**Background**
We are a young firm selling to worktop makers who cut granite, porcelain and sintered stone. Three launch customers now saw on one machine and finish corners and basin holes on another. They need one machine for both jobs: a five-axis CNC stone bridge saw with an abrasive water jet and a tilting table, complete with its pump, garnet supply and water cooling. The first machines must be cutting at their sites within seven months.

**Goals**
- Saw slabs up to 3,800 x 2,000 x 90 mm in any direction, with the blade leaning 0 to 90 degrees.
- Jet-cut slabs up to 3,600 x 2,000 x 60 mm, with the jet leaning up to 50 degrees.
- Take a 620 kg slab nearly upright and lay it down without a crane. Carry 1,850 kg lying flat.
- Lift cut pieces of up to 150 kg clear of the cut.
- Move at 35 m/min or more in both horizontal directions.
- Mitred edges close within 0.5 mm over 3 m.

**Constraints**
- 60 machines a year, at a selling price near 150,000 euro and a works cost under 90,000 euro.
- Clear height in the customers' halls is 4.4 m. Dry mass is at most 15 t, on a plain concrete floor.
- Supply is 380 V three-phase, 125 A, 69 kW connected, with air at 6 bar. Blade torque is 52.5 N m. Garnet is fed at 2 bar.
- Slurry, garnet and spray all day, for one or two shifts.
- The customer fences the bay. Emergency stops to ISO 13850 at the operator's place and at the pump.
- The maker has a general metalworking shop with forming, joining, machining, finishing and assembly. Foundries, forges, moulders, heat treaters and electronics firms are within reach. Its sheet tables take 2,500 x 1,250 mm and its mills travel 1,200 mm. Longer machining is bought outside.

---

**A table that stands up under a low roof**

The hall height and the tilting table fight each other. The table is hinged at the tank's front, 700 mm up, and reaches 2,250 mm behind its hinge. At 85 degrees its far edge stands 2,958 mm high. A bridge that cleared it would need its underside there instead of at 1,897. The machine, 3,943 mm high with the ram up, would grow to about 5.0 m, and the limit is 4.4 m. So the bridge stays low and parks behind the table while it moves. That sets the Y travel at 2,820 mm, more than sawing alone needs.

Moving the table under a fixed bridge is the other choice. It would need floor for about twice the table's depth, and would shuttle a 1.4 t table with up to 1.85 t of stone. I move the bridge.

Two hydraulic cylinders of 80 mm bore lift the table. The worst position is flat. Table and 620 kg slab then need about 24 kN m (2,040 kg x 9.81 x 1.2 m). The cylinders push with a lever of 295 mm, so each needs 41 kN, or 81 bar of the 160 available. At full pressure each gives 80 kN, and its 50 mm stub axle sees 80.4 kN x 20.7 mm / 12,270 mm³ = 136 MPa, under half the 305 at which normalised C45 yields. Its 2.5 mm fillet raises the working 69 MPa to about 150, still half of that.

For 1,850 kg lying flat, 60 slats rest in cross carriers between two 152 x 102 tubes. Each tube takes 9 kN over 4.16 m and sags about 2.8 mm. Rubber caps stand 36 mm above the slats, so the blade cuts into rubber. On its lower buffers an upright new blade stays 6 mm above the steel slats and clears their keepers.

**Straight rails on welded steel**

Cast walls and a cast bridge would be stiff and quiet, but patterns cost money and weeks that neither the price nor the first deliveries allow. At 60 a year I weld sawn tube and cut plate, nearly all S235.

The bridge is a box 355 deep and 483 high in 12.7 plate. With the 1 t of saddle, ram and head at mid-span it sags 0.2 mm (PL³/48EI over 5.32 m). The 203 mm square tube of the walls would sag 2.7 mm in its place, which would show in a mitre.

The rails need true seats, but walls and bridge are far longer than our mills. Buying long-bed milling for three large weldments per machine works against the cost aim. Instead I mill short seat bars, 1,155 long. Each is set true on three jack screws, screwed down and grouted with epoxy 6 mm thick, which takes up 3 mm of bow either way.

The head hangs 497 mm ahead of the carriages' middle. With the saddle at one end, the front Y block there carries about 18 kN and the rear one almost nothing. Braking will lift it, so I use profile rails, which hold both ways.

**Driving the axes**

A 40 mm ball screw spanning 4.6 m whirls at about 230 rpm. Even with a 40 mm lead that is only 9 m/min, so X and Y get helical racks. All three linear axes share one 2 kW, 6.4 N m, 3,000 rpm servo size.

- **Y:** two motors, 15:1, 30-tooth pinions: 40 m/min and 5.7 kN for an estimated 2.9 t, or 2 m/s² continuously.
- **X:** one motor, 10:1, 25 teeth: 50 m/min and 2.3 kN for about 1 t.
- **Z:** a 40 x 10 screw through 3:1 gives 10 kN. Ram and head weigh 6.9 kN, and 8.4 kN with a 150 kg piece. The motor has a brake.
- **C:** a hollow 150:1 reducer gives 400 N m. A 500 N force on the blade's rim asks up to 100 with the blade upright, and 220 with it level, its rim then 440 mm from the axis.
- **A:** 153:1 gives 410 N m. The 150 kg cradle, if its centre lies 0.1 m off the axis, asks 147, and cutting adds 100.

The spindle gives 52.5 N m, and 16.5 kW at 3,000 rpm. The blade sits directly on its shaft, which saves a belt in the slurry.

**Two tools on one ram**

The jet could ride on the blade's cradle and borrow its axes. But its tip would have to hang below the blade, and every lean would swing it sideways. I give it its own slide on the ram's front, with a 650 mm air cylinder that lifts it out of the saw head's way. It swivels about a plumb axis and tilts about one leaning 30 degrees. Both pass through the nozzle tip, so the tip stays put and the jet's thrust has no lever on either drive. A turn of 116 degrees leans the jet by 50.

A vacuum pad on the fork moves cut pieces. Its 80 mm cylinder pulls 2.2 kN against the 1.5 kN of 150 kg. At 0.85 bar of vacuum the pad holds about 3.1 kN.

**Water, cables and dirt**

The pump's 20:1 intensifier turns 210 bar of oil into 420 MPa at most. I keep that water out of the drag chains. It runs in stainless tube, with a coil each for Y, X, Z and the jet's lift. The X coil, 24 turns of 360 mm, twists its 9.53 tube by about 145 MPa at the ends of travel (GdΔ/πD²n, relaxed at mid-travel). Three drag chains carry cables, air, garnet and cooling water, and the head's lines pass through the C reducer. Bellows cover the X and Y rails, and the Z rails below their blocks. A central pump greases all three axes.

The tank holds 446 mm of water over loose 12.7 mm wear plates, which cover the floor's butt welds and can be changed. The garnet hopper is a rolled shell. At 2 bar its wall sees 10 MPa, and its flat ends need a pressure test.

**Building and reaching it**

The tank goes down first. The walls bolt to it and to the rear tie through shims, which set them to the bridge's gauge. Then come table, Y seats and rails, carriages, bridge, ram with saddle, head, jet, cabinet, lines and covers. The blade is reached by taking off a guard cover held by four captive screws. They need a key, where star knobs would come off without a tool, and they stay in the cover. Slat caps, slab pegs and wear plates lift out. No piece we make needs a mould or a casting pattern.

**Against the brief**

The model that follows still lacks the 500 blade asked for below, with the guard and the jet slide that go with it, and the rests under the table's tubes. They hold up its release.

- **Sawing 3,800 x 2,000 x 90, lean 0 to 90 degrees:** met upright, with a new 400 blade. X travels 3,900, and the blade reaches 95 below the spindle housing. After 5 mm of wear the 90 is gone, and a 500 blade is needed. The coolant nozzles must be bent up by hand for thick slabs. Missed at a lean: at 45 degrees the guard's front edge limits the depth to about 43 mm, enough for 20 and 30 mm worktops but not for 90. Past about 67 degrees the guard meets the slab before the blade does. A 500 blade from the start and a guard 30 mm shorter at its front and ends give 43 + 35 + 21 = 99 mm at 45 degrees, and still 90 after 12 mm of wear; the jet must then reach 50 mm lower, and the ram must stop 50 mm higher. A jet cylinder with that stroke is itself 50 mm longer and would strike its lug by 39 mm at the top, so the lug, rails, coil and lines of the jet's slide have to be worked out anew. For steeper leans I ask the buyer what depth he needs.
- **Jet area and lean:** met, with 3,900 x 2,820 mm of travel and a lean of 50 degrees. Cut quality at 60 mm is to be tested. The blade hangs only 15 mm above the lowered jet's tip, so slabs must lie flat, and the guard's rubber flap, 30 mm below the tip, brushes over them.
- **620 kg tilted, 1,850 kg flat:** the cylinders' force is met. Under 1,850 kg and the table's own weight the tubes see about 43 MPa, against S235's 235. The 12.7 mm plates that join the table to its cylinders, which sit outside it, are to be load tested.
- **150 kg pieces:** pull and suction suffice on paper; the grip on wet stone is to be tested. The piece puts about 0.7 kN m of tilting moment on the C reducer, which its supplier must confirm.
- **35 m/min:** met, at 40 and 50.
- **Mitres within 0.5 mm:** missed, by the sum. Under 620 kg the table's tubes sag 0.9 mm (2.8 x 620/1,850), over half of it within 3 m, and a 45 degree cut puts that into both edges. The table's own weight bends them too. A domed rest under each tube's middle, through the wear plate to the tank's floor and set until the empty table lies straight, would leave a sixteenth at most. How the rests stand in the tank and meet the table as it comes down has to be worked out. What the spine and the slats' carriers sag between the tubes is still to be measured.
- **Height 4.4 m:** met, 3.94. **Mass 15 t:** met, 13 t dry. The water adds about 4.6 t. That a plain floor will do isn't shown: the load on each 50 mm jack pad has to be worked out, and the buyer asked whether the walls' M20 foundation bolts may be cast in.
- **Supply:** 125 A is met, as saw and jet never cut together: with the jet, the pump takes 72 A, the drives 37 and the auxiliaries about 7, or 116. Air at 6 bar is met: it gives the lifter's 2.2 kN. The 69 kW is met by the ratings: pump 37, spindle 16.5, servos 10.6, table hydraulics 2.2 and auxiliaries 2.0 make 68.3. A spindle motor for 4,000 rpm takes 22 kW at the same torque and would bring this to about 74. These are shaft ratings; that the buyer's 69 kW is counted the same way is still to be confirmed. The lower speed also keeps a 500 blade's rim at 79 m/s instead of 105, and the controller must hold each blade to the speed marked on it.
- **Blade torque 52.5 N m:** met.
- **Garnet at 2 bar:** to be tested, with the hopper's ends.
- **Slurry, one or two shifts:** not shown. The life of rails, racks and seals has to be worked out, then tried in slurry.
- **Emergency stops:** both buttons act on one two-channel relay. It drops the pump at once and removes drive torque after 3 s. To be tested.
- **Seven months, 60 a year:** to be tested on the first build.
- **Cost:** not costed; purchases and hours have to be summed against the 90,000 euro before release. Welded steel, grouted seats and shared servos serve it.

Three more points stay open. The water is shallow for a jet, so the wear plates are consumables, whose life is to be tested. In mitres and near the table's sides, only the controller's limits keep the blade off the steel; they have yet to be set for each lean. And the X drive's full 6.8 kN peak, pushed into the buffers, would bend the saddle's side plates, so near the ends the controller must limit its push toward them to the continuous 2.3 kN. Braking keeps the full force.

design.py (build123d, millimetres) builds the pieces and their assembly, and ends with product, the parts list, where each made piece names the folder of its shop programs. Its other words: bodies: what moves as one, the first standing still; joins: how the copies of a body hold; joints: a tree, each at 0 in the pose drawn; stops: copies that meet at the end of a range; loops: pins that close a linkage; couples: gears, screws, belts and cables; cables: drawn only; order: each copy with the way it comes from, and how far; show: about six seconds of the product at work; slings: cloth or cord fast to two bodies; carries: the load of its use; yearly: how many are made in a year; spec: the ratings, loads, sizes and flows of such a product; drives: what moves each axis; tools: tool points with their payload. Part 1 of 8:

FILE: design.py
"""Five-axis stone bridge saw with abrasive jet and tilting table, with its intensifier pump, garnet hopper and cooling tower."""

from functools import cache
from math import atan2, cos, degrees, hypot, pi, radians, sin, tan

from build123d import *


SIDES = (-1, 1)
CUT = Mode.SUBTRACT


def grid(us, vs):
    """Every pair of these; a single number stands for plus and minus it."""
    us, vs = ((-w, w) if isinstance(w, (int, float)) else w for w in (us, vs))
    return [(u, v) for u in us for v in vs]


def row(count, pitch, middle=0):
    return [middle + (k - (count - 1) / 2) * pitch for k in range(count)]


def ring(count, d, start=45, centre=(0, 0)):
    return [(centre[0] + d / 2 * cos(radians(start + 360 * k / count)), centre[1] + d / 2 * sin(radians(start + 360 * k / count))) for k in range(count)]


# ---- Stock and threads
GA16, GA14, GA11 = 1.52, 1.9, 3.04  # sheet gauges
PL3, PL5, PL6, PL8, PL10, PL13, PL16, PL19, PL25, PL32, PL38 = 3.175, 4.76, 6.35, 7.94, 9.53, 12.7, 15.88, 19.05, 25.4, 31.75, 38.1  # inch plate
FACED = 31  # 31.75 plate, ground on both faces
IN2, IN3, IN4, IN5, IN6, IN8, IN9, IN10, IN12, IN14 = 50.8, 76.2, 101.6, 127, 152.4, 203.2, 228.6, 254, 304.8, 355.6  # inch sections
PITCH = {3: 0.5, 4: 0.7, 5: 0.8, 6: 1, 8: 1.25, 10: 1.5, 12: 1.75, 16: 2, 20: 2.5}
CORE = {3: 2.5, 4: 3.3, 5: 4.2, 6: 5, 8: 6.8, 10: 8.5, 12: 10.2, 16: 14, 20: 17.5}
CLEAR = {3: 3.4, 4: 4.5, 5: 5.5, 6: 6.6, 8: 9, 10: 11, 12: 13.5, 16: 17.5, 20: 22}
HEAD = {3: 5.5, 4: 7, 5: 8.5, 6: 10, 8: 13, 10: 16, 12: 18, 16: 24}  # ISO 4762
SINK = {6: 11.5, 8: 15, 10: 18, 12: 21}  # counterbores, one millimetre deeper than the head
SUNK_HEAD = 17.92  # ISO 10642, M8
KEY = {3: 2.5, 4: 3, 5: 4, 6: 5, 8: 6, 10: 8, 12: 10, 16: 14}
HEXAGON = {12: (18, 7.5, 10.8), 16: (24, 10, 14.8), 20: (30, 12.5, 18)}  # across flats, bolt head, nut
DOME = {5: (9.5, 2.75, 3), 6: (10.5, 3.3, 4)}  # ISO 7380: across, high, key
PLAY = 0.05  # running clearance inside bought units
WELD_NUTS = {5: (11, 8), 6: (12, 8), 8: (25, 12), 12: (23.9, 16)}  # across and long; sheet is too thin for a thread
CLINCH, DOOR_STANDOFF = 8.7, 10  # the hole for a self-clinching M6 nut or standoff
SHIM = 0.5  # between a rail and its shoulder, packed once the rail is set true
PACK = PL6  # shims at the walls' flanges, made up from 0 to 12 until the walls stand at the bridge's gauge
PILOT_PLAY = 0.14  # a large pilot in its bored recess
VENT = 14.5  # vent and drain of a closed section

Y_RANGE, Z_RANGE, C_RANGE, A_RANGE, TABLE_RANGE = (-1540, 1280), (-300, 210), (-180, 180), (0, 90), (0, 85)
X_TRAVEL, SADDLE_X = 3900, 65
X_RANGE = (-X_TRAVEL / 2 - SADDLE_X, X_TRAVEL / 2 - SADDLE_X)
JET_STROKE, LIFTER_STROKE = 650, 200

# ---- Side walls
POST, WALL_X, POST_Y = IN8, 2660, (100, 1940, 3370)
POST_Z, REAR_POST_Z, SILL_TOP, BEAM_Z = 95, 260, 515, 1545
BEAM_TOP, WALL_IN, WALL_OUT = BEAM_Z + POST, WALL_X - POST / 2, WALL_X + POST / 2
BAY_Y = [(a + b) / 2 for a, b in zip(POST_Y, POST_Y[1:])]
BAY = [b - a - POST for a, b in zip(POST_Y, POST_Y[1:])]
PANEL_WIDE, PANEL_Z = (BAY[0] / 3, BAY[1] / 2), (SILL_TOP + BEAM_Z) / 2
STUD_Y = (row(3, PANEL_WIDE[0]), row(2, PANEL_WIDE[1]))
PANEL_SCREW_Z = row(2, 940)
ACCESS_Z, ACCESS_HOLES = 965, grid(58, 105)
WALL_JACKS, TANK_JACKS = [(-78, -60), (78, 60)], grid(136, [0])  # a wall foot has its jacks on one diagonal and its anchors on the other
FOOT_Z, JACK, JACK_PAD = 16, 60, 50  # the jacks stand on pads, and move a foot 5 down and 19 or more up
TIE_Z, TIE_HOLES = 1540, grid(58, 65)
STUB_Z, STUB_TOP, STUB_X = 255, 255 + IN9 / 2, PL25 + PACK + PL19  # its tube begins behind pad, shim and flange
FLANGE_HOLES = grid(128, row(3, 90))
BRACKET_X, BRACKET_HOLES, BRACKET_SHIFT = 2352, grid(50, 52), 10
LUG_Y = 30
Y_MID, BEAM_LENGTH, DEPTH = 1740, 3850, 3950
HOOD_DEEP, HOOD_HALF, HOOD_Z, HOOD_BEVEL = 200, 155, (1540, 1910), 20
HOOD_HOLES, HOOD_SEAM = grid(90, [-PL13 / 2]), (-115, HOOD_Z[1] - HOOD_Z[0])
TRAY_LENGTH, TRAY_SCREW_Z = DEPTH / 2 - HOOD_DEEP, 1708
TRAY_Y, TRAY_HOLES = row(2, TRAY_LENGTH, Y_MID), row(3, 750)

# ---- Tank
TANK_X, TANK_Y, TANK_Z, RIM = 2200, (-130, 2250), (130, 800), 60
TANK_MID, TANK_IN_X, TANK_IN_Y = sum(TANK_Y) / 2, TANK_X - PL6, (TANK_Y[1] - TANK_Y[0]) / 2 - PL6
FLOOR_Z = TANK_Z[0] + IN4
FLOOR_X, BEARER_Y = row(4, TANK_IN_X / 2), row(3, TANK_IN_Y - IN8 / 2, TANK_MID)
WEAR_PLATE = 870  # five plates butt on four floor plates, so that each weld is covered
TANK_FEET = grid(row(3, 2035), row(3, 1105, TANK_MID))
DRAIN, DRAIN_HOLES, DRAIN_FLANGE, GASKET = (700, 330), ring(4, 110), 140, 2.4  # DN50 PN6 flange
OVERFLOW, OVERFLOW_AT = 70, (950, 735)  # holds the water 100 under the rim
PROBE_X, PROBE_Z, PROBE_HOLES = -700, 600, grid(35, [0])
REST_AT, REST_HIGH = (TANK_X - 36, 2000), 40

# ---- Tilting table
HINGE, RAM_BASE, RAM_EYE = (-120, 700), (120, 480), (950, 820)  # y, z of the pivot and of the tilt cylinder's two eyes
SLAT_PITCH, SLATS_A_BAY, SLAT_HIGH = 63, 11, 80
SLAT_PLAY = 0.6  # a painted slat drops into its slots by hand
TABLE_X, TABLE_Y, TABLE_TOP, TABLE_BOTTOM, EDGE_TOP = 3 * SLATS_A_BAY * SLAT_PITCH, (20, 2130), 800, 584, 885
TABLE_MID, TABLE_IN, TUBE_Z = sum(TABLE_Y) / 2, TABLE_Y[1] - TABLE_Y[0] - 2 * IN4, 604
SLAT_CAP = 36  # the blade cuts into rubber: upright and on the Z buffers, it stays 6 above slats, keepers and their screws
STOP, STOP_HOLE, STOP_SEAT, STOP_TOP = PL38, 38.5, 8, TABLE_TOP + 18  # plastic pegs, lower than the thinnest slab
SLAT_TOP = TABLE_TOP - SLAT_CAP
TUBE_Y = row(2, TABLE_IN + IN4, TABLE_MID)
SLAT_X = [k * SLAT_PITCH for k in range(1, 3 * SLATS_A_BAY) if k % SLATS_A_BAY]
DIVIDER_X = [k * SLATS_A_BAY * SLAT_PITCH for k in (1, 2)]
CARRIER_Y, KEEPER_HOLES, STOP_HOLES = row(4, 520, TABLE_MID), row(4, 660), row(3, SLATS_A_BAY * SLAT_PITCH)
EDGE_Y = (70, TABLE_Y[1])
ARM_X = TABLE_X + PL13 + IN8
PIN, BUSH, BUSH_FLANGE, EYE_WIDE, CHEEK = 50, 58, 3, 41, PL38  # a cylinder's 80 kN bend a pin with 136 MPa
PIN_HEAD, EYE, AXLE_COLLAR, AXLE_ROOT = 66, 90, 100, 2.5
CHEEK_X = ARM_X + PL38 + BUSH_FLANGE + 0.2
EYE_X = CHEEK_X + CHEEK + 0.2 + EYE_WIDE / 2
PIN_LENGTH = PL38 + BUSH_FLANGE + CHEEK + 0.6
RAM_LENGTH = hypot(RAM_EYE[0] - RAM_BASE[0], RAM_EYE[1] - RAM_BASE[1])
RAM_SLOPE = degrees(atan2(RAM_EYE[1] - RAM_BASE[1], RAM_EYE[0] - RAM_BASE[0]))
RAM_STROKE, RAM_SLACK = 430, 3  # the pistons bottom just past 85 degrees
PISTON, TILT_VALVE_Y = (165, 225), 250  # from the barrel's eye; the valve's hoses pass over the lifting lug with the table up
TILT_SWITCHES = grid([0], (PISTON[0] + RAM_SLACK, PISTON[1] + RAM_STROKE - 2 * RAM_SLACK))  # under each barrel, they see the piston only at its ends: table down, table up

# ---- Profile rails (HG series): rail width and height, bolt, pitch, bolt seat; block height, width, length, hole spacing across and along, thread, its depth
GUIDES = {45: (45, 38, 12, 105, 21, 70, 86, 139, 60, 60, 10, 17), 35: (34, 29, 8, 80, 17, 55, 70, 112, 50, 50, 8, 12), 20: (20, 17.5, 5, 60, 9, 30, 44, 77, 32, 36, 5, 6)}
BLOCK_HIGH = {size: g[5] for size, g in GUIDES.items()}
BLOCK_HOLES = {size: grid(g[9] / 2, g[8] / 2) for size, g in GUIDES.items()}
SEAT_LENGTH, SEAT_WIDE, SEAT = 1155, 139.7, 22  # rail seats come in lengths that fit the mill
RAIL_AT, RACK_AT, PITCH_LINE, RACK_HIGH, RACK_PITCH = 38, -30, -42, 24, 231  # across the seat
GROUT = 6  # walls and bridge are too long for the mill: each X and Y seat is set true on three jack screws, screwed down and grouted
SEAT_BAR, SEAT_SCREW_X, SEAT_JACK_X, SEAT_EDGE = SEAT - GROUT, row(4, 315), 367.5, -56
RACK_SEAT_SCREWS, RACK_SEAT_JACKS = grid(SEAT_SCREW_X, [RAIL_AT]) + grid(315, [SEAT_EDGE]), [*grid(SEAT_JACK_X, [RAIL_AT]), (0, SEAT_EDGE)]
RAIL_SEAT_SCREWS, RAIL_SEAT_JACKS = grid(SEAT_SCREW_X, [0]), [*grid(SEAT_JACK_X, [12]), (0, -29)]
SWITCH_HOLES, SWITCH_ACROSS, LEAD_HOLE = grid(13, [0]), -59, 1.5 * SEAT_LENGTH + 40
Y_SWITCH, X_SWITCH = SEAT_LENGTH / 2 - 80, SEAT_LENGTH / 2 - 106  # on the last seat; they trip 47 and 61 before the buffers
DOG, DOG_LONG, DOG_HOLES = PL25, 64, grid(11, [0])  # steel dogs pass close over the inductive switches and cover them up to the buffers
MODULE, HELIX, Y_TEETH, X_TEETH = 2, 19.53, 30, 25
Y_PINION, X_PINION = (MODULE * teeth / cos(radians(HELIX)) for teeth in (Y_TEETH, X_TEETH))
Y_RATIO, X_RATIO, Z_RATIO, C_RATIO, A_RATIO, LEAD = 15, 10, 3, 150, 153, 10
GEARBOX_LENGTH, GEARBOX_SHAFT, GEARBOX_PILOT, GEARBOX_HOLES = 140, 65, 110, ring(4, 130)
PINION_FACE = 2 - FACED - BLOCK_HIGH[45]
# Servo flanges: pilot, hole circle, screw, shaft, its length
SERVOS = {130: (110, 145, 8, 22, 55), 80: (70, 90, 6, 19, 35)}
SERVO_HOLES = {size: ring(4, s[1]) for size, s in SERVOS.items()}
SERVO_FLANGE, SERVO_LONG, BRAKED_LONG, HEAD_SERVO_LONG = 12, 187, 216, 185
BUFFER_POST, BUFFER_LONG, SMALL_BUFFER = 195, 30, 20

# ---- Bridge
CARRIAGE_Y, CARRIAGE_LONG, CARRIAGE_HALF = 1870, 580, 150
CARRIAGE_Z = BEAM_TOP + SEAT + BLOCK_HIGH[45]
Y_BLOCKS = row(2, 420)
Y_DRIVE = (PITCH_LINE - Y_PINION / 2 - 0.1, -184)  # on the carriage
FOOT_HOLES = [(50, -133), (120, -133), (-110, 267), (0, 267), (110, 267)]
Y_BUFFER = (-30, CARRIAGE_Z - 2)
Y_DOG_AT = grid([SWITCH_ACROSS], (CARRIAGE_LONG - DOG_LONG) / 2)  # under the right carriage
SKIRT_HOLES, Y_SHELF_HOLES = row(2, 520), grid([122], row(2, 60, 40))
BRIDGE_FACE, BRIDGE_DEEP, BRIDGE_TOP, SEGMENT = 1755, 355, 2380, 1948  # three plates long, as the laser's table is 2500
BRIDGE_Z = CARRIAGE_Z + FACED + PL25
BRIDGE_MID, BRIDGE_HIGH, BRIDGE_END = (BRIDGE_Z + BRIDGE_TOP) / 2, BRIDGE_TOP - BRIDGE_Z, 1.5 * SEGMENT
X_RAIL_Z = (1975, 2300)
X_DRIVE = (-200, X_RAIL_Z[0] + RAIL_AT - PITCH_LINE + X_PINION / 2 + 0.1)  # on the saddle
ANCHOR_X, LIP_Y, COVER_Y, X_BUFFER = 2490, 1637, 1615, (1689, 2180)
STRIP_SCREW_Y, STRIP_HOLES, COVER_HOLES_X = 1783, row(5, 500), (2580, 2840)
END_HOLES = grid(130, 190)
Y_BELLOWS_TOP, X_BELLOWS_Y = 1885, LIP_Y + 4
Y_FOLDS, X_FOLDS, Z_FOLDS = 80, 88, 24  # at full travel they use three quarters of their cloth; shut, each fold has 2.5
GREASE_AT, GREASE_HOLES = 600, grid(70, [0])
CHAIN_WIDE, CHAIN_HIGH, CHAIN_LINK, CHAIN_END, CHAIN_HOLES = 160, 70, 70, 25, (-45, 45)
X_CHAIN_Y, X_CHAIN_R, X_CHAIN_BEND, X_CHAIN_FIXED = 1910, 135, -1430, -330
Y_CHAIN_X, Y_CHAIN_R, Y_CHAIN_BEND, Y_CHAIN_FIXED = 3040, 140, 2800, 1800
Y_CHAIN_Z = CARRIAGE_Z - 2 * Y_CHAIN_R
TROUGH_Y, TROUGH_ARMS = (1740, 3540), (2030, POST_Y[2])

# ---- Saddle and ram, from the C axis
SADDLE_BACK = BRIDGE_FACE - SEAT - BLOCK_HIGH[45]
RAM_BACK, RAM_WIDE, RAM_DEEP, RAM_GAP = 128, IN10, IN12, 100
RAM_FRONT, Z_PLATE_Y, SCREW_Y = RAM_BACK - RAM_DEEP, RAM_BACK + RAM_GAP, RAM_BACK + RAM_GAP / 2
SADDLE_Y = Z_PLATE_Y + FACED
C_Y = SADDLE_BACK - FACED - SADDLE_Y
SADDLE_HALF, SADDLE_Z, SADDLE_HIGH = 309, 2140, 430
X_BLOCKS = row(2, 470)
X_DOG_AT = grid(SADDLE_HALF - DOG_LONG / 2, [X_RAIL_Z[0] + RAIL_AT - SWITCH_ACROSS - SADDLE_Z])  # on the saddle plate's back
RAM_Z, RAM_WINDOW, RAM_WINDOWS = (1774, 2930), (130, 220), (250, 800)  # hand holes
Z_RAIL_X, Z_RAIL_MID, Z_RAIL_HOLES, Z_BLOCKS = 82, 2350, 14, (2100, 2550)
Z_SEAT = RAM_GAP - BLOCK_HIGH[35]
Z_PLATE_HALF, Z_PLATE_Z = 130, (1900, RAM_Z[1] + Z_RANGE[0] - SMALL_BUFFER)
Z_PLATE_HOLES = grid(90, (1960, 2190, 2320))
BALL_NUT, NUT_Z, NUT_HIGH, NUT_HOLES, NUT_BRACKET_HOLES = 63, 2310, 60, [p for p in ring(12, 78, 0) if abs(p[1]) < 20], grid(39, 15)  # DIN 69051 flange
Z_SWITCH_Z = (2040, 2566)  # one looks down at the ear of the ram's foot, the other up at its head; that one trips with a new blade 24 under the table's top
Z_BELLOWS, Z_BELLOWS_DEEP = Z_BLOCKS[0] - GUIDES[35][7] / 2 - RAM_Z[0], RAM_GAP - 4
DISTRIBUTOR_AT, DISTRIBUTOR_HOLES, GREASE_WAY, GREASE_BORE = (272, 2150), grid([0], 45), 210, 22
TOP_BUFFERS, FOOT_BUFFERS, TONGUE = grid(100, [Z_PLATE_Y + FACED / 2]), grid(18, [Z_PLATE_Y + 14]), 36
RECESS, CABLE_WAY, ISLAND_Z, RAM_HEAD_X = 3, 20, 2300, (-140, 170)
HOUSING_Z, HOUSING, HOUSING_HIGH, HOUSING_HOLES = RAM_Z[1] + FACED - RECESS, 120, 44, ring(4, 92)
THRUST = (30, 62, 16)  # 7206 angular-contact bearing
PILLAR, PILLARS = 134, grid(88, 50)
MOTOR_PLATE_Z = RAM_Z[1] + FACED + PILLAR
COUPLING_SEAT = 54
COUPLING_Z = HOUSING_Z + COUPLING_SEAT
SIDE_HOLES, COWL_HOLES = row(3, 160, SADDLE_Z), [(-140, 1960), (-140, 2300), (-140, 2510), (180, 2510)]
SHELF_Z, SHELF_HOLES = BRIDGE_TOP + 2 * X_CHAIN_R, grid(30, (2480, 2560))
X_CHAIN_MOVING = -255  # on the saddle
Z_CHAIN_X, Z_CHAIN_Y, Z_CHAIN_R, Z_CHAIN_BEND, Z_CHAIN_ENDS = -235, 345, 155, 3530, (2800, 3230)
Z_FOOT_HOLES, Z_HANGER_HOLES = grid([-295], row(2, 90, Z_CHAIN_Y)), grid([148], (150, 240))
STAND_Y, STAND_TOP = -115, 3472
LID_Z = STAND_TOP + PL16
LID_HOLES, BOOM_AT, BOOM_HOLES = grid((-200, 70), (-290, -90)), (-165, 45), grid(47, 47)
BOOM, BOOM_Z, BOOM_END, GROMMET = 63.5, 3630, -880, 30
CAMERA_LONG, CAMERA_WIDE, CAMERA_Z, LENS_Y = 350, 120, (3485, 3730), -300
CAMERA_HOLES, CAMERA_LID_HOLES = grid(32, [70]), grid([30], CAMERA_LONG / 2 - 22)
COVER_HALF, COVER_FRONT, COVER_BEVEL, COVER_Z, SKIRT_Z = 280, -397, 25, 2800, (1690, 2200)
SKIRT_SCREWS, GAUGE_AT, GAUGE_HOLES = (-130, -10), (205, -110), grid(32, [0])
COWL_FRONT, COWL_BACK, COWL_Z, COWL_WIDE, COWL_BEVEL, WAIST_Z = -464, 435, (1890, 3140), 345, 30, (2575, 2625)  # the fork turns under it with Z at the top
COWL_SLIM, SHOULDER_Z, COWL_RIB = SADDLE_HALF + PL6 + GA14, (2480, 2640), 150

# ---- Saw head, from the C axis and the A axis
C_REDUCER, C_HIGH, C_HOLES, C_MOTOR_Y, C_BORE, C_PILOT = 250, 73, ring(6, 233, 0), -75, 60, 100
C_FACE = RAM_Z[0] - FACED + RECESS
FORK_Z, C_OUTPUT_HOLES, FORK_BORE = C_FACE - C_HIGH - FACED, ring(6, 142, 30), 90
LINE_GAP, LINE_SPACERS = 30, grid(95, [-75]) + grid(172, [108])  # a tray under the fork keeps the lines above the guard
A_Y, A_Z, FORK_IN, CHEEK_R = 240, 1270, 150, 105  # nothing rigid hangs lower than 105 under the spindle, for a cut 90 deep
A_REDUCER, A_PILOT, A_HOLES, A_OUTPUT_HOLES, A_HIGH = 190, 160, ring(8, 175, 22.5), ring(6, 108, 0), 70
CRADLE_OUT, CRADLE_WALL, CRADLE_HALF, CRADLE_PILOT = 145, 24.8, 100, 72
A_FACE = CRADLE_OUT - FORK_IN - FACED
IDLER, IDLER_FLOAT = (60, 110, 22), 0.5  # 6212-2RS ball bearing; the reducer alone holds the cradle endwise
IDLER_X, TRUNNION_HOLES, CAP_HOLES = FORK_IN + 5, ring(3, 34, 90), ring(4, 126)
SPINDLE, SPINDLE_HOLES, NOSE_Y, NOSE_HOLES = 210, grid(70, row(3, 70)), -155, ring(4, 124)
SPINDLE_DOWELS, WATER_PORT_Y = grid([0], 70), -130
BLADE, BLADE_BORE, BLADE_CORE, BLADE_Y, BLADE_FLANGE = 400, 50, 3, -200, 170
HUB_Y, OUTER_FLANGE, ARBOR_NUT, KEYWAY = NOSE_Y - 10, 20, 22, (14.04, BLADE_BORE / 2 + 3.8)
GUARD = [(-490, -95), (-490, 50), (-200, 330), (170, 330), (400, 60), (400, -95)]
GUARD_DEEP, GUARD_R, GUARD_DROP = 77, 345, -15
GUARD_FACE = NOSE_Y - PL6 - GUARD_DEEP - GA11
GUARD_MID = NOSE_Y - PL6 - GUARD_DEEP / 2
COVER_SCREWS = [(315 * cos(radians(a)), GUARD_DROP + 315 * sin(radians(a))) for a in (0, 58, 122, 180)]
FLAP, FLAP_HOLES, VALVE_HOLES = 5, grid(22, [-70]), grid(22, [-20])
NOZZLE_Y, NOZZLE_TOE = 22, 3  # one on each face of the blade
LIFTER_AT, LIFTER_HOLES, LIFTER_LONG, LIFTER_SWITCH_Z = (-375, 295), grid(40, 40), 420, (-110, -110 - LIFTER_STROKE)  # it turns inside the walls at both ends of X

# ---- Jet, from the C axis
JET_Y, TIP_Z, JET_LEAN, JET_TURN = -320, 1055, 30, 116  # 116 degrees about the leaning axis tilt the jet by 50
JET_RAIL_X, JET_RAIL_MID, JET_RAIL_HOLES, JET_BLOCKS, JET_SEAT = 80, 2370, 18, (1880, 2180), 10
SLIDE_Y, SLIDE_Z = RAM_FRONT - JET_SEAT - BLOCK_HIGH[20] - PL10, (1430, 2240)
LIFT_Y, LIFT_LONG, LIFT_HOLES, LIFT_LUG_Z = -275, JET_STROKE + 121, grid(28.25, 28.25), 1970  # ISO 15552, 63 bore
LIFT_LOCK, LIFT_SWITCH_Z = 70, (-60, -60 - JET_STROKE)
JET_RIB_X, SWIVEL_ARM, NOZZLE_ARM = 110, PL13, PL10  # the jet's 45 N move its tip by 0.2
SWIVEL_Z, SWIVEL_LONG, SWIVEL_HOLES, JET_OUTPUT_HOLES = 1573, 201, ring(4, 110), ring(4, 44)
KNEE_X, TILT_LONG, TILT_HOLES = -50, 100, ring(4, 76)
JET_BORE, LANTERN, ROTARY_FOOT, ROTARY_LONG = 30, 50, 11, 72
KNEE_Z = SWIVEL_Z - SWIVEL_LONG
TILT_BACK = -KNEE_X * sin(radians(JET_LEAN)) + (KNEE_Z - TIP_Z) * cos(radians(JET_LEAN)) - SWIVEL_ARM  # from the tip, along the leaning axis
WRIST_X = -52
WRIST_Z = TIP_Z + (TILT_BACK - TILT_LONG + WRIST_X * sin(radians(JET_LEAN))) / cos(radians(JET_LEAN))
NOZZLE_HOLES, ROTARY_HOLES, POT_AT, POT_HOLES = grid([0], 26), grid(28, [0]), (72, 1750), [(-17, 62), (17, -62)]

# ---- High-pressure line: stainless tube, with a coil for each slide, which twists its tube by 145 MPa at most
BIG_TUBE, BIG_COIL, SMALL_TUBE, SMALL_COIL, CLAMP = 9.53, 360, 6.35, 130, 30
Y_TURNS, X_TURNS, Z_TURNS, LIFT_TURNS = 18, 24, 16, 21
COIL_GUIDE = IN2
COIL_HANG = (BIG_COIL - BIG_TUBE - COIL_GUIDE) / 2 - 1  # from a guide's axis down to its coil's
Y_COIL_AT, Y_COIL_ARMS, Y_COIL_ARM_Z, Y_TONGUE = (3330, 1735), (230, 3440), (1570, 1400), 35
X_COIL_AT, X_COIL_ARMS = (2345, 2140), 2330
COIL_ARM_Z, COIL_ARM_DROP = 2462, 110
SMALL_COIL_X, Z_COIL_Y, LIFT_COIL_Y, LIFT_COIL_FOOT = -190, 160, -315, 2000
X_COIL_END, Z_COIL_FOOT = SMALL_COIL_X - SMALL_COIL / 2, COIL_ARM_Z + PL10 + CLAMP / 2  # on the saddle

# ---- Cabinet, from the middle of its back's lower edge
CABINET_Y, CABINET_Z, CABINET_LONG, CABINET_HIGH, CABINET_DEEP, CABINET_LIP = BAY_Y[0], 450, 1980, 1090, 438, 50
CABINET_BACK, DOOR_GAP, ISOLATOR_AT, ENTRY = PL6, DOOR_STANDOFF - GA11, (-780, 290), (160, 110)
CABINET_HOLES = grid((POST_Y[1] - POST_Y[0]) / 2, (90, 1000))
DOOR_Y, DOOR_WIDE, DOOR_EDGE, DOOR_POST, LOCK_Z = row(2, CABINET_LONG / 2), CABINET_LONG / 2 - 3, 25, 100, row(2, 800)
LOCK_Y, DOOR_RIB_Z, DOOR_EARTH = CABINET_LONG / 4 - DOOR_EDGE, row(2, 940), (380, -400)
KNUCKLE, HINGE_OFF = 16, 8.5  # weld-on hinges; the axis lies beside the door's edge
AIR_UNIT_AT, AIR_UNIT_HOLES = (220, 520), grid(45, [0])
COOLER_AT, COOLER_HOLES = (265, 745), grid(130, 230)
OUTLET_Y, INLET_Y, GLAND_X, GLAND, EARTH_AT = 450, (-780, -640, -180, 100, 700), 260, 50, (-640, 70)
GLAND_BORE, GLAND_WAYS = 36, ring(4, 19, 0)
# Each line that leaves through the roof: its column and layer in the bundle, and its diameter
COLUMN, LAYER = 18, 11
LANES = {"left y": (3.4, -1, 12), "right y": (3.4, 1, 12), "x": (-2.5, -1, 12), "z": (2.5, 1, 12), "c": (1.5, 1, 11), "a": (-1.5, 1, 11), "spindle": (0.5, 1, 20), "swivel": (1.5, -1, 9),
         "tilt": (-1.5, -1, 9), "island": (2.5, -1, 8), "valve supply": (0.5, -1.2, 7), "grease pump": (-3.6, 0, 6), "left switch": (-3.2, -1, 5), "right switch": (-3.2, 1, 5),
         "upper switch": (3, 0, 5), "lower switch": (3.45, 0, 5), "front switch": (-3.2, -3, 5), "rear switch": (-3.2, 3, 5)}
# width, height, depth, and the y, z of each
GEAR = {"Axis drive": (90, 250, 200, grid(row(4, 120, 330), [760])), "Head drive": (55, 190, 170, grid(row(4, 80, -200), [760])),
        "Spindle inverter": (210, 400, 220, [(-470, 700)]), "Main breaker": (105, 165, 90, [(-780, 260)]), "Contactor": (110, 150, 130, [(-780, 560)]),
        "Power supply": (85, 125, 125, [(-500, 260)]), "Safety relay": (90, 100, 115, [(-375, 260)]), "Controller": (220, 130, 90, [(-180, 260)]),
        "Branch breakers": (180, 90, 75, [(500, 260)]), "Motor starter": (55, 160, 110, [(800, 260)]),
        "Brake resistor": (80, 400, 60, grid((700, 820), [760])), "Pump breaker": (75, 130, 80, [(-650, 560)]), "Valve island": (250, 90, 70, [])}
BOARD_AT, BOARD_SIZE, BOARD_HOLES, STANDOFF = (250, 260), (170, 70), grid(row(3, 80), 30), 10
BOARD_PLUG_V, BOARD_INLETS, BOARD_CHANNELS = -22, (-66, -36), (20, 42, 64)

# ---- Console, from where its arm ends
SWING_AT, SWING_FOOT_Z, SWING_HOLES, SWING_Z = (2985, 70), 1630, grid(55, 42), 2235
CONSOLE_GLAND, SWING_RANGE = (SWING_AT[0] - WALL_OUT, SWING_AT[1] - CABINET_Y), (0, 130)  # its stop keeps the console out of the reach of saw and table
SWING_LONG, SWING_HEADING, CONSOLE_Z, CONSOLE_TURN = 1085, 250, 1690, -42
CONSOLE_WIDE, CONSOLE_DEEP, CONSOLE_HIGH, DESK = 700, 130, 720, ((-65, -395), (-115, -665), (-270, -665))
DESK_SLOPE = degrees(atan2(DESK[0][0] - DESK[1][0], DESK[0][1] - DESK[1][1]))
HANGER_HOLES, BACK_HOLES = grid(48, 36), grid(280, (-22, 22 - CONSOLE_HIGH))
SCREEN_AT, GLASS, SCREEN_HOLES, LAMP_X = (-15, -205), (476, 268), grid(272, 150), 305
BUTTON, BUTTON_PITCH, BUTTON_ROWS = 22, 88, (-60, -130, -200)  # 22 mm control devices, IEC 60947-5-1
BUTTON_X = row(6, BUTTON_PITCH, SCREEN_AT[0])
BUTTONS = {colour: [(BUTTON_X[c], BUTTON_ROWS[r]) for c, r in places] for colour, places in {
    "stop": [(0, 0)], "red": [(1, 0), (5, 2)], "yellow": [(4, 0), (3, 2)], "green": [(5, 0), (2, 2)], "white": [(0, 1), (5, 1), (0, 2)],
    "black": [(2, 0), (1, 1), (2, 1), (3, 1), (4, 1), (1, 2), (4, 2)]}.items()}
PORTS = grid([312], row(4, 80, -225))

# ---- Pump, from the floor under its middle
PUMP_AT, PUMP_TURN = (-4230, 3100), 50
PUMP_X, PUMP_Y, PUMP_HIGH, PUMP_BEVEL, PUMP_FOOT = 875, 650, 1500, 60, 120
DECK_Z, PUMP_EARTH = PUMP_FOOT + IN6 + PL16, (-735, 60)
PUMP_FRONT = [(-PUMP_Y + 250, PUMP_HIGH), (-PUMP_Y + 170, 1400), (-PUMP_Y, 340), (-PUMP_Y + 70, 210)]  # y, z: roof edge, brow, chin, lower edge
PUMP_SLOPE = degrees(atan2(PUMP_FRONT[1][0] - PUMP_FRONT[2][0], PUMP_FRONT[1][1] - PUMP_FRONT[2][1]))
BASE_X, BASE_Y, BASE_HOLES, UNIT_FOOT = PUMP_X - GA11, (-PUMP_Y + 150, PUMP_Y - 10), grid(row(3, 420, 70), [235]), 16
HATCH_Z, HATCH_SIZE, HATCH_OPENING, HATCH_LATCHES, HANDLE_HOLES = 615, (1540, 880), (1380, 780), grid(725, [-300]), grid(200, [-330])
STRUT_X, STRUT_ENDS = 660, ((-115, -45), (230, -25))  # gas springs: up the slope and out of it, on the hood and on the hatch
STRUT_STROKE, STRUT_ROD, STRUT_BARREL = 250, 315, 295  # the shut hatch holds them nearly closed
GAUGE_DROP = (170, 295)  # down the right-hand bevel
WINDOW = (900, (-230, 300))
SIDE_DOOR_AT, SIDE_DOOR, SIDE_LATCH = (190, 720), (780, 800), (-365, 0)
DISPLAY_AT, DISPLAY_HOLES, PUMP_BUTTONS = (190, 1275), grid(325, 75), ((60, 40), (60, -35))
PUMP_SILL, PUMP_DISPLAY, PUMP_METERS = PUMP_FRONT[3][1], (-130, 0), grid((160, 250), [20])
PUMP_SEAM = (600, 560)  # x, y where the corner pieces begin: the laser's table is 1250 wide
PUMP_GLANDS = grid(row(6, 90, -150), [400])
# x, y on the deck, and half the spacing of the four bolts
UNITS = {"Pump motor": (-330, 300, 145, 178), "Oil tank": (0, -230, 560, 170), "Oil cooler": (640, 330, 95, 200), "Starter box": (-735, -230, 70, 170)}
OIL_TOP, INTENSIFIER_AT, INTENSIFIER_HOLES, DAMPER_AT, DAMPER_HOLES = 560, (0, -60), grid(150, 85), (0, 110), grid(280, [0])
FILTER_AT, FILTER_HOLES = (720, -230), grid([0], 170)

# ---- Garnet hopper and cooling tower
HOPPER_AT, HOPPER_TURN, HOPPER, HOPPER_Z = (-3300, -50), 0, 457, (430, 1050)
LEG, LEG_TOP_R, LEG_SPLAY, CASTOR_HIGH, LEG_TURNS = PL38, 200, 20, 70, (190, 310, 70)
LEG_FOOT_Z = CASTOR_HIGH + PL13
LEG_DROP = HOPPER_Z[0] - PL10 - LEG_FOOT_Z
LEG_FOOT_R = LEG_TOP_R + LEG_DROP * tan(radians(LEG_SPLAY))
CONE, CONE_DROP, OUTLET, FILLER, CASTOR_AT = 340, 95, 50, 90, 46
HOPPER_VALVES = ((-30, 900), (-30, 760), (170, 910))  # degrees round the shell, height
REGULATOR_AT, REGULATOR_HOLES = (-110, 880), grid(10, [0])
TOWER_AT, TOWER_TURN, TOWER_R, STACK_R = (-5060, 1150), 17, 360, 300
BASIN_Z, SHELL_Z, TOWER_HIGH = 230, 520, 1690
TOWER_PROFILE = [(TOWER_R, SHELL_Z), (TOWER_R, 1330), (STACK_R, 1450), (STACK_R, TOWER_HIGH)]

# ---- Where the groups lie
WALLS = [Pos(s * WALL_X, 0, 0) for s in SIDES]
OUTWARD = {-1: Rot(0, 0, 180), 1: Rot(0, 0, 0)}  # +x of a piece points away from the tank
FLIPPED = {-1: Rot(0, 180, 0), 1: Rot(0, 0, 0)}  # a flat piece serves the other side turned over
POSTS = [Pos(s * WALL_X, y, 0) * OUTWARD[s] for s in SIDES for y in POST_Y]
BEAM_ENDS = [Pos(s * WALL_X, Y_MID + e * BEAM_LENGTH / 2, 0) * OUTWARD[-e] for s in SIDES for e in SIDES]
Y_WAYS = [Pos(s * WALL_X, Y_MID, BEAM_TOP) * Rot(0, 0, -90 * s) for s in SIDES]
X_WAYS = [Pos(0, BRIDGE_FACE, z + RAIL_AT) * Rot(90, 0, 180) for z in X_RAIL_Z]
CARRIAGES = [Pos(s * WALL_X, CARRIAGE_Y, CARRIAGE_Z) for s in SIDES]
Y_DRIVES = [c * Pos(s * Y_DRIVE[0], Y_DRIVE[1], FACED) * OUTWARD[s] for s, c in zip(SIDES, CARRIAGES)]
TILT_RAMS = [Pos(s * EYE_X, *RAM_BASE) * Rot(RAM_SLOPE, 0, 0) for s in SIDES]
C_AXIS = Pos(SADDLE_X, C_Y, 0)
X_MOTOR = C_AXIS * Pos(X_DRIVE[0], SADDLE_Y, X_DRIVE[1]) * Rot(90, 0, 90)
BALL_SCREW = C_AXIS * Pos(0, SCREW_Y, 0)
Z_MOTOR = BALL_SCREW * Pos(0, 0, MOTOR_PLATE_Z + PL19)
Z_WAYS = [C_AXIS * Pos(s * Z_RAIL_X, RAM_BACK, Z_RAIL_MID) * Rot(-90, 0, -90) for s in SIDES]
JET_WAYS = [C_AXIS * Pos(s * JET_RAIL_X, RAM_FRONT, JET_RAIL_MID) * Rot(90, 0, 90) for s in SIDES]
C_MOTOR = C_AXIS * Pos(0, C_MOTOR_Y, C_FACE) * Rot(0, 0, 90)
A_AXIS = C_AXIS * Pos(0, A_Y, A_Z)
A_DRIVE = A_AXIS * Pos(FORK_IN + FACED, 0, 0) * Rot(0, 90, 180)
IDLE_END = A_AXIS * Rot(0, 0, 180) * Location(Plane.YZ)
LIFTER = C_AXIS * Pos(*LIFTER_AT, FORK_Z)
JET = C_AXIS * Pos(0, JET_Y, 0)
TILT_AXIS = JET * Pos(0, 0, TIP_Z) * Rot(0, -JET_LEAN, 0)
CAMERA = C_AXIS * Pos(BOOM_AT[0], BOOM_END, CAMERA_Z[0])
X_CHAIN = Pos(X_CHAIN_BEND, X_CHAIN_Y, BRIDGE_TOP)
Y_CHAIN = Pos(Y_CHAIN_X, Y_CHAIN_BEND, Y_CHAIN_Z) * Rot(0, 0, -90)
Z_CHAIN = C_AXIS * Pos(Z_CHAIN_X - CHAIN_HIGH / 2, Z_CHAIN_Y, Z_CHAIN_BEND) * Rot(0, 90, 0)
CHAINS = {"x": (X_CHAIN_R, X_CHAIN_FIXED - X_CHAIN_BEND, SADDLE_X + X_CHAIN_MOVING - X_CHAIN_BEND),  # radius, fixed run, moving run
          "y": (Y_CHAIN_R, Y_CHAIN_BEND - Y_CHAIN_FIXED, Y_CHAIN_BEND - CARRIAGE_Y - 35),
          "z": (Z_CHAIN_R, *(Z_CHAIN_BEND - z for z in Z_CHAIN_ENDS))}
CABINET = Pos(WALL_OUT, CABINET_Y, CABINET_Z)
BOARD = CABINET * Pos(CABINET_BACK, *BOARD_AT) * Location(Plane.YZ)
SWING = Pos(*SWING_AT, SWING_Z) * Rot(0, 0, SWING_HEADING)
CONSOLE = SWING * Pos(SWING_LONG, 0, CONSOLE_Z - SWING_Z) * Rot(0, 0, CONSOLE_TURN - SWING_HEADING)
DESK_FACE = CONSOLE * Pos(0, *DESK[0]) * Rot(90 - DESK_SLOPE, 0, 0)
PUMP = Pos(*PUMP_AT, 0) * Rot(0, 0, PUMP_TURN)
PUMP_FACE = Pos(0, *PUMP_FRONT[2]) * Rot(90 - PUMP_SLOPE, 0, 0)
HATCH = PUMP * PUMP_FACE * Pos(0, HATCH_Z, 0)
PUMP_SIDE = PUMP * Pos(-PUMP_X, 0, 0)
PUMP_DOOR, FASCIA = PUMP_SIDE * Pos(0, *SIDE_DOOR_AT), PUMP_SIDE * Pos(0, *DISPLAY_AT)
OIL_TANK = PUMP * Pos(*UNITS["Oil tank"][:2], DECK_Z + OIL_TOP)
POT = Pos(*HOPPER_AT, 0) * Rot(0, 0, HOPPER_TURN)
LEGS = [POT * Rot(0, 0, turn) for turn in LEG_TURNS]
REGULATOR = POT * Rot(0, 0, REGULATOR_AT[0]) * Pos(HOPPER / 2, 0, REGULATOR_AT[1])
TOWER = Pos(*TOWER_AT, 0) * Rot(0, 0, TOWER_TURN)


# ---- Sketches and features. Across "x" a point is (y, z), across "y" (x, z), across "z" (x, y); a span is (from, to), or one length about zero.

WAY = {"x": Vector(1, 0, 0), "y": Vector(0, 1, 0), "z": Vector(0, 0, 1)}


def ends(span):
    return tuple(sorted(span)) if isinstance(span, tuple) else (-span / 2, span / 2)


def across(axis, level):
    return {"x": Plane.YZ.offset(level), "y": Plane.XZ.offset(-level), "z": Plane.XY.offset(level)}[axis]


def outline(plane, corners):
    """A sketch through corners (u, v), or (u, v, radius) where it is rounded."""
    with BuildSketch(plane) as sketch:
        Polygon(*(c[:2] for c in corners), align=None)
        for radius in sorted({c[2] for c in corners if len(c) > 2 and c[2]}):
            fillet([v for v in sketch.vertices() if any(c[2:] == (radius,) and hypot(v.X - c[0], v.Y - c[1]) < 0.001 for c in corners)], radius)
    return sketch.sketch


def raised(sketch, axis, span, mode=Mode.ADD):
    extrude(sketch, ends(span)[1] - ends(span)[0], dir=WAY[axis], mode=mode)


def slab(axis, span, *corners, mode=Mode.ADD):
    raised(outline(across(axis, ends(span)[0]), corners), axis, span, mode)


def plate(axis, span, u, v, r=0, at=((0, 0),), mode=Mode.ADD):
    """Rectangles with corners of radius r, at each of the points."""
    (u0, u1), (v0, v1) = ends(u), ends(v)
    with BuildSketch(across(axis, ends(span)[0])) as sketch:
        with Locations(*((a + (u0 + u1) / 2, b + (v0 + v1) / 2) for a, b in at)):
            RectangleRounded(u1 - u0, v1 - v0, r) if r else Rectangle(u1 - u0, v1 - v0)
    raised(sketch.sketch, axis, span, mode)


def block(x, y, z, mode=Mode.ADD):
    plate("z", z, x, y, mode=mode)


def rod(d, axis, span, *at, mode=Mode.ADD):
    with BuildSketch(across(axis, ends(span)[0])) as sketch:
        with Locations(*(at or [(0, 0)])):
            Circle(d / 2)
    raised(sketch.sketch, axis, span, mode)


def holes(d, axis, span, *at):
    rod(d, axis, span, *at, mode=CUT)


def prism(sides, flats, axis, span, *at, turn=0, mode=Mode.ADD):
    with BuildSketch(across(axis, ends(span)[0])) as sketch:
        with Locations(*(at or [(0, 0)])):
            RegularPolygon(flats / 2, sides, major_radius=False, rotation=turn)
    raised(sketch.sketch, axis, span, mode)


def turned(*corners, start=0, arc=360, mode=Mode.ADD):
    """Corners (radius, z), revolved about Z."""
    revolve(outline(Plane.XZ.rotated((0, 0, start)), corners), Axis.Z, arc, mode=mode)


def counterbores(d, axis, face, back, *at):
    """For ISO 4762 heads, sunk into the face."""
    holes(CLEAR[d], axis, (face, back), *at)
    holes(SINK[d], axis, (face, face + (d + 1) * (1 if back > face else -1)), *at)


def blind_threads(d, axis, face, depth, *at):
    """Tapped from the face to a signed depth; the core hole goes three pitches further and ends in the drill's point."""
    way = 1 if depth > 0 else -1
    floor = face + depth + way * 3 * PITCH[d]
    holes(d, axis, (face, face + depth), *at)
    holes(CORE[d], axis, (face, floor), *at)
    with Locations(*(Plane(across(axis, floor).from_local_coords(p), z_dir=WAY[axis] * way) for p in at)):
        Cone(CORE[d] / 2, 0, 0.3 * CORE[d], align=(Align.CENTER, Align.CENTER, Align.MIN), mode=CUT)


def hollow_section(axis, span, u, v, wall):
    """Cold-formed tube: the outside corners have twice the wall for a radius."""
    plate(axis, span, u, v, 2 * wall)
    plate(axis, span, u - 2 * wall, v - 2 * wall, wall, mode=CUT)


def bend_radius(t):
    return round(t * (1.25 if t < 6 else 1.6), 1)


def normals(line):
    """At each point of the line, the left-hand normals before and after it."""
    lefts = [Vector(a[1] - b[1], b[0] - a[0]).normalized() for a, b in zip(line, line[1:])]
    return list(zip([lefts[0], *lefts], [*lefts, lefts[-1]]))


def beside(line, by):
    return [tuple(Vector(p) + (before + after) * (by / (1 + before.dot(after))))[:2] for p, (before, after) in zip(line, normals(line))]


def folded(t, axis, span, *line):
    """Sheet that lies to the left of the line, bent at each of its corners."""
    turns, r = [round(before.cross(after).Z, 6) for before, after in normals(line)], bend_radius(t)
    near = [(*p, turn and r + t * (turn > 0)) for p, turn in zip(line, turns)]
    far = [(*p, turn and r + t * (turn < 0)) for p, turn in zip(beside(line, t), turns)]
    slab(axis, span, *near, *far[::-1])


def flange(a, b, face, t, angle, length, flare=(0, 0)):
    """A leg bent back from the edge a to b, which runs anticlockwise round the face with that normal; flare widens its two ends."""
    a, b, face, r = Vector(a), Vector(b), Vector(face), bend_radius(t) + t
    along = (b - a).normalized()
    a, b, out = a + along * 1.5, b - along * 1.5, along.cross(face)
    revolve(Face(Wire.make_polygon([a, b, b - face * t, a - face * t])), Axis(a - face * r, along), angle)
    normal, onward = (v.rotate(Axis((0, 0, 0), along), angle) for v in (face, out))
    a, b = (p + (normal - face) * r for p in (a, b))
    extrude(Face(Wire.make_polygon([a, b, b + onward * length + along * flare[1], a + onward * length - along * flare[0]])), t, dir=-normal)


def bevel_leg(t, depth):
    """The straight length of a 45 degree leg whose inner corner ends so far behind the face."""
    return (depth - bend_radius(t) - t) / sin(pi / 4) + bend_radius(t)


def shifted(points, u=0, v=0):
    return [(a + u, b + v) for a, b in points]


def handed(points, side):
    return [(side * p[0], *p[1:]) for p in points]


def swapped(points):
    return [(v, u) for u, v in points]


def mirrored(piece):
    with BuildPart() as part:
        mirror(piece, Plane.YZ)
    return part.part


# ---- Standard fasteners

@cache
def make_screw(d, length):
    with BuildPart() as part:
        turned((0, -length), (d / 2 - 0.5, -length), (d / 2, 0.5 - length), (d / 2, 0), (HEAD[d] / 2, 0), (HEAD[d] / 2, 0.9 * d), (HEAD[d] / 2 - 0.1 * d, d), (0, d))
        prism(6, KEY[d], "z", (0.45 * d, d), mode=CUT)
    return part.part


@cache
def make_button_screw(d, length):
    wide, high, key = DOME[d]
    with BuildPart() as part:
        turned((0, -length), (d / 2 - 0.5, -length), (d / 2, 0.5 - length), (d / 2, 0), (wide / 2, 0), (wide / 2, 0.15 * high), (0.4 * wide, 0.62 * high), (0.24 * wide, high), (0, high))
        prism(6, key, "z", (0.4 * high, high), mode=CUT)
    return part.part


def make_countersunk_screw(d, length):
    with BuildPart() as part:
        turned((0, -length), (d / 2 - 0.5, -length), (d / 2, 0.5 - length), (d / 2, -0.62 * d), (1.12 * d, 0), (0, 0))
        prism(6, KEY[d] - 1, "z", (-0.44 * d, 0), mode=CUT)
    return part.part


def make_set_screw(d, length):
    with BuildPart() as part:
        turned((0, -length), (d / 2 - 0.6, -length), (d / 2, 0.6 - length), (d / 2, 0), (0, 0))
        prism(6, d / 2, "z", (-0.6 * d, 0), mode=CUT)
    return part.part


@cache
def make_bolt(d, length):
    with BuildPart() as part:
        turned((0, -length), (d / 2 - 0.6, -length), (d / 2, 0.6 - length), (d / 2, 0), (0, 0))
        prism(6, HEXAGON[d][0], "z", (0, HEXAGON[d][1]))
    return part.part


@cache
def make_nut(d):
    with BuildPart() as part:
        prism(6, HEXAGON[d][0], "z", (0, HEXAGON[d][2]))
        holes(d, "z", 50)
    return part.part


@cache
def make_weld_nut(d):
    with BuildPart() as part:
        rod(WELD_NUTS[d][0], "z", (0, WELD_NUTS[d][1]))
        holes(d, "z", 50)
    return part.part


def make_clinch_nut(d):
    with BuildPart() as part:
        turned((d / 2, -0.9), (CLINCH / 2, -0.9), (CLINCH / 2, 0), (5.5, 0), (5.5, 4), (d / 2, 4))
    return part.part


def make_clinch_standoff(d, length):
    with BuildPart() as part:
        rod(CLINCH, "z", (0, length))
        holes(d, "z", 50)
    return part.part


# ---- Side walls: welded from hollow sections

def make_post(cabinet=False):
    with BuildPart() as part:
        hollow_section("z", (0, BEAM_Z - POST_Z), POST, POST, PL13)
        holes(6, "x", (-POST, 0), *shifted(ACCESS_HOLES, v=ACCESS_Z - POST_Z))
        holes(25, "x", (-POST, 0), (0, ACCESS_Z - POST_Z))
        if cabinet:
            holes(12, "x", (0, POST), *((0, CABINET_Z + z - POST_Z) for _, z in CABINET_HOLES[:2]))
    return part.part


def make_cabinet_post():
    return make_post(cabinet=True)


def make_rear_post():
    with BuildPart() as part:
        hollow_section("z", (0, BEAM_Z - REAR_POST_Z), POST, POST, PL13)
        holes(12, "x", (-POST, 0), *((y, TIE_Z + z - REAR_POST_Z) for y, z in TIE_HOLES if z < 0))
        holes(VENT, "x", (-POST, 0), (0, 60))
    return part.part

def make_top_beam(side):
    axis_z = BEAM_Z + POST / 2
    with BuildPart() as part:
        hollow_section("y", BEAM_LENGTH, POST, POST, PL13)
        holes(6, "x", 2 * POST, *((y - Y_MID + step, TRAY_SCREW_Z - axis_z) for y in TRAY_Y for step in TRAY_HOLES))
        holes(12, "x", (0, -side * POST), *((POST_Y[2] - Y_MID + y, TIE_Z + z - axis_z) for y, z in TIE_HOLES if z > 0))
        holes(VENT, "z", (-POST, 0), *grid([0], BEAM_LENGTH / 2 - 60))
        holes(8, "z", (0, POST), *((side * v, y + u) for y in row(3, SEAT_LENGTH) for u, v in RACK_SEAT_SCREWS))
        if side > 0:
            holes(VENT, "z", (0, POST), *grid([SWITCH_ACROSS], LEAD_HOLE))
            holes(VENT, "x", (0, POST), (CABINET_Y + OUTLET_Y - Y_MID, 0))
            holes(10, "x", (0, POST), *shifted(SWING_HOLES, SWING_AT[1] - Y_MID, SWING_FOOT_Z - axis_z))
    return part.part


def make_sill(bay):
    high = (IN14, IN6)[bay]
    with BuildPart() as part:
        hollow_section("y", BAY[bay], POST, high, PL13)
        holes(VENT, "z", (-high, 0), *grid([0], BAY[bay] / 2 - 60))
    return part.part


def make_stud():
    with BuildPart() as part:
        hollow_section("z", BEAM_Z - SILL_TOP, IN6, IN4, PL6)
        holes(6, "x", 2 * IN6, *grid([0], PANEL_SCREW_Z))
    return part.part


def make_wall_panel(bay):
    half, ribs = PANEL_WIDE[bay] / 2 - 1, row(2, PANEL_WIDE[bay] / 3)
    with BuildPart() as part:
        folded(GA16, "z", BEAM_Z - SILL_TOP - 6, (0, half), *(p for y in ribs[::-1] for p in ((0, y + 16), (4, y), (0, y - 16))), (0, -half))
        holes(CLEAR[6], "x", 20, *grid([0], PANEL_SCREW_Z))
    return part.part


def make_access_plate():
    with BuildPart() as part:
        plate("x", (-GA11, 0), 150, 245, 6)
        holes(CLEAR[6], "x", 20, *ACCESS_HOLES)
    return part.part


def make_post_cap():
    with BuildPart() as part:
        plate("z", (-PL10, 0), POST - PL13, POST - PL13, 20)
        holes(25, "z", 40)
    return part.part


def make_wall_leg(post_z):
    with BuildPart() as part:
        hollow_section("z", (0, post_z - PL10 - PL16 - FOOT_Z), IN4, IN6, PL10)
    return part.part


def make_wall_foot():
    with BuildPart() as part:
        plate("z", (0, PL16), 205, 230, 8)
        holes(16, "z", 50, *WALL_JACKS)
        holes(CLEAR[20], "z", 50, *((x, -y) for x, y in WALL_JACKS))  # for M20 foundation bolts, which are cast in before the machine is set down
    return part.part


def make_jack_pad():
    with BuildPart() as part:
        rod(JACK_PAD, "z", (0, PL10))
    return part.part


def make_stub():
    with BuildPart() as part:
        hollow_section("x", (0, WALL_IN - TANK_X - STUB_X), POST, IN9, PL13)
        holes(12, "z", (0, IN9), *shifted(BRACKET_HOLES, BRACKET_X - TANK_X - STUB_X))
    return part.part


def make_stub_flange(thick=PL19):
    with BuildPart() as part:
        plate("x", (0, thick), 305, 250, 8)
        holes(CLEAR[16], "x", 80, *FLANGE_HOLES)
    return part.part


def make_lifting_lug():
    with BuildPart() as part:
        slab("y", PL16, (0, 0), (0, 262), (-123, 262, 70), (-123, 0))
        holes(44, "y", 40, (-58, 168))
    return part.part


def make_beam_end():
    top = HOOD_Z[1] - GA14 - BEAM_Z
    with BuildPart() as part:
        plate("y", (-PL13, 0), 264, (0, top), 5)
        holes(CLEAR[10], "y", 40, *grid(abs(Y_BUFFER[0]), [Y_BUFFER[1] - BEAM_Z]))
        blind_threads(6, "z", top, -12, *HOOD_HOLES)
    return part.part


def hood_line(inset=0):
    half, low, high, bevel = HOOD_HALF - inset, inset, HOOD_Z[1] - HOOD_Z[0] - inset, HOOD_BEVEL
    right = [(half - bevel, low), (half, low + bevel), (half, high - bevel), (half - bevel, high)]
    return [*right, *handed(right, -1)[::-1]]


def hood_half(*line):
    """From the wall beam's end; -y points away from the wall. Two pieces, for the press brake"""
    face = (BEAM_LENGTH - DEPTH) / 2
    folded(GA14, "y", (face + GA14, face + HOOD_DEEP), *line)


def make_hood():
    with BuildPart() as part:
        hood_half(*hood_line()[:4], HOOD_SEAM)
        holes(CLEAR[6], "z", (100, 500), *HOOD_HOLES)
    return part.part


def make_hood_side():
    with BuildPart() as part:
        hood_half(HOOD_SEAM, *hood_line()[4:])
    return part.part


def make_hood_face():
    with BuildPart() as part:
        slab("y", (0, GA14), *((*p, 4) for p in hood_line()))
    return part.part


def make_bellows_tray():
    with BuildPart() as part:
        folded(GA14, "y", TRAY_LENGTH - 1, (0, -11), (0, 22), (37, 22), (37, 77))
        holes(CLEAR[6], "x", 10, *grid(TRAY_HOLES, [0]))
    return part.part


def make_rear_tie():
    with BuildPart() as part:
        hollow_section("x", 2 * (WALL_IN - PACK - PL19), IN3, IN8, PL10)
        holes(VENT, "z", (-IN8, 0), *grid(WALL_IN - 90, [0]))
    return part.part


def make_tie_flange(thick=PL19):
    with BuildPart() as part:
        plate("x", (-thick, 0), 160, 240, 8)
        holes(CLEAR[12], "x", 60, *TIE_HOLES)
    return part.part


# ---- Tank

def tank_wall(axis, span):
    """The outside lies at zero, the rim points to +."""
    high = TANK_Z[1] - TANK_Z[0]
    folded(PL6, axis, span, (RIM, high), (0, high), (0, 0))


def make_tank_wall():
    with BuildPart() as part:  # half a wall, as the laser's table is 2500
        tank_wall("x", TANK_X)
    return part.part


def make_drain_wall():
    with BuildPart() as part:
        tank_wall("x", TANK_X)
        holes(50, "y", 40, (DRAIN[0], DRAIN[1] - TANK_Z[0]))
        holes(OVERFLOW, "y", 40, (OVERFLOW_AT[0], OVERFLOW_AT[1] - TANK_Z[0]))
    return part.part


def drain_ring(thick, screw):
    rod(DRAIN_FLANGE, "z", (0, thick))
    holes(50, "z", 60)
    holes(screw, "z", 60, *DRAIN_HOLES)
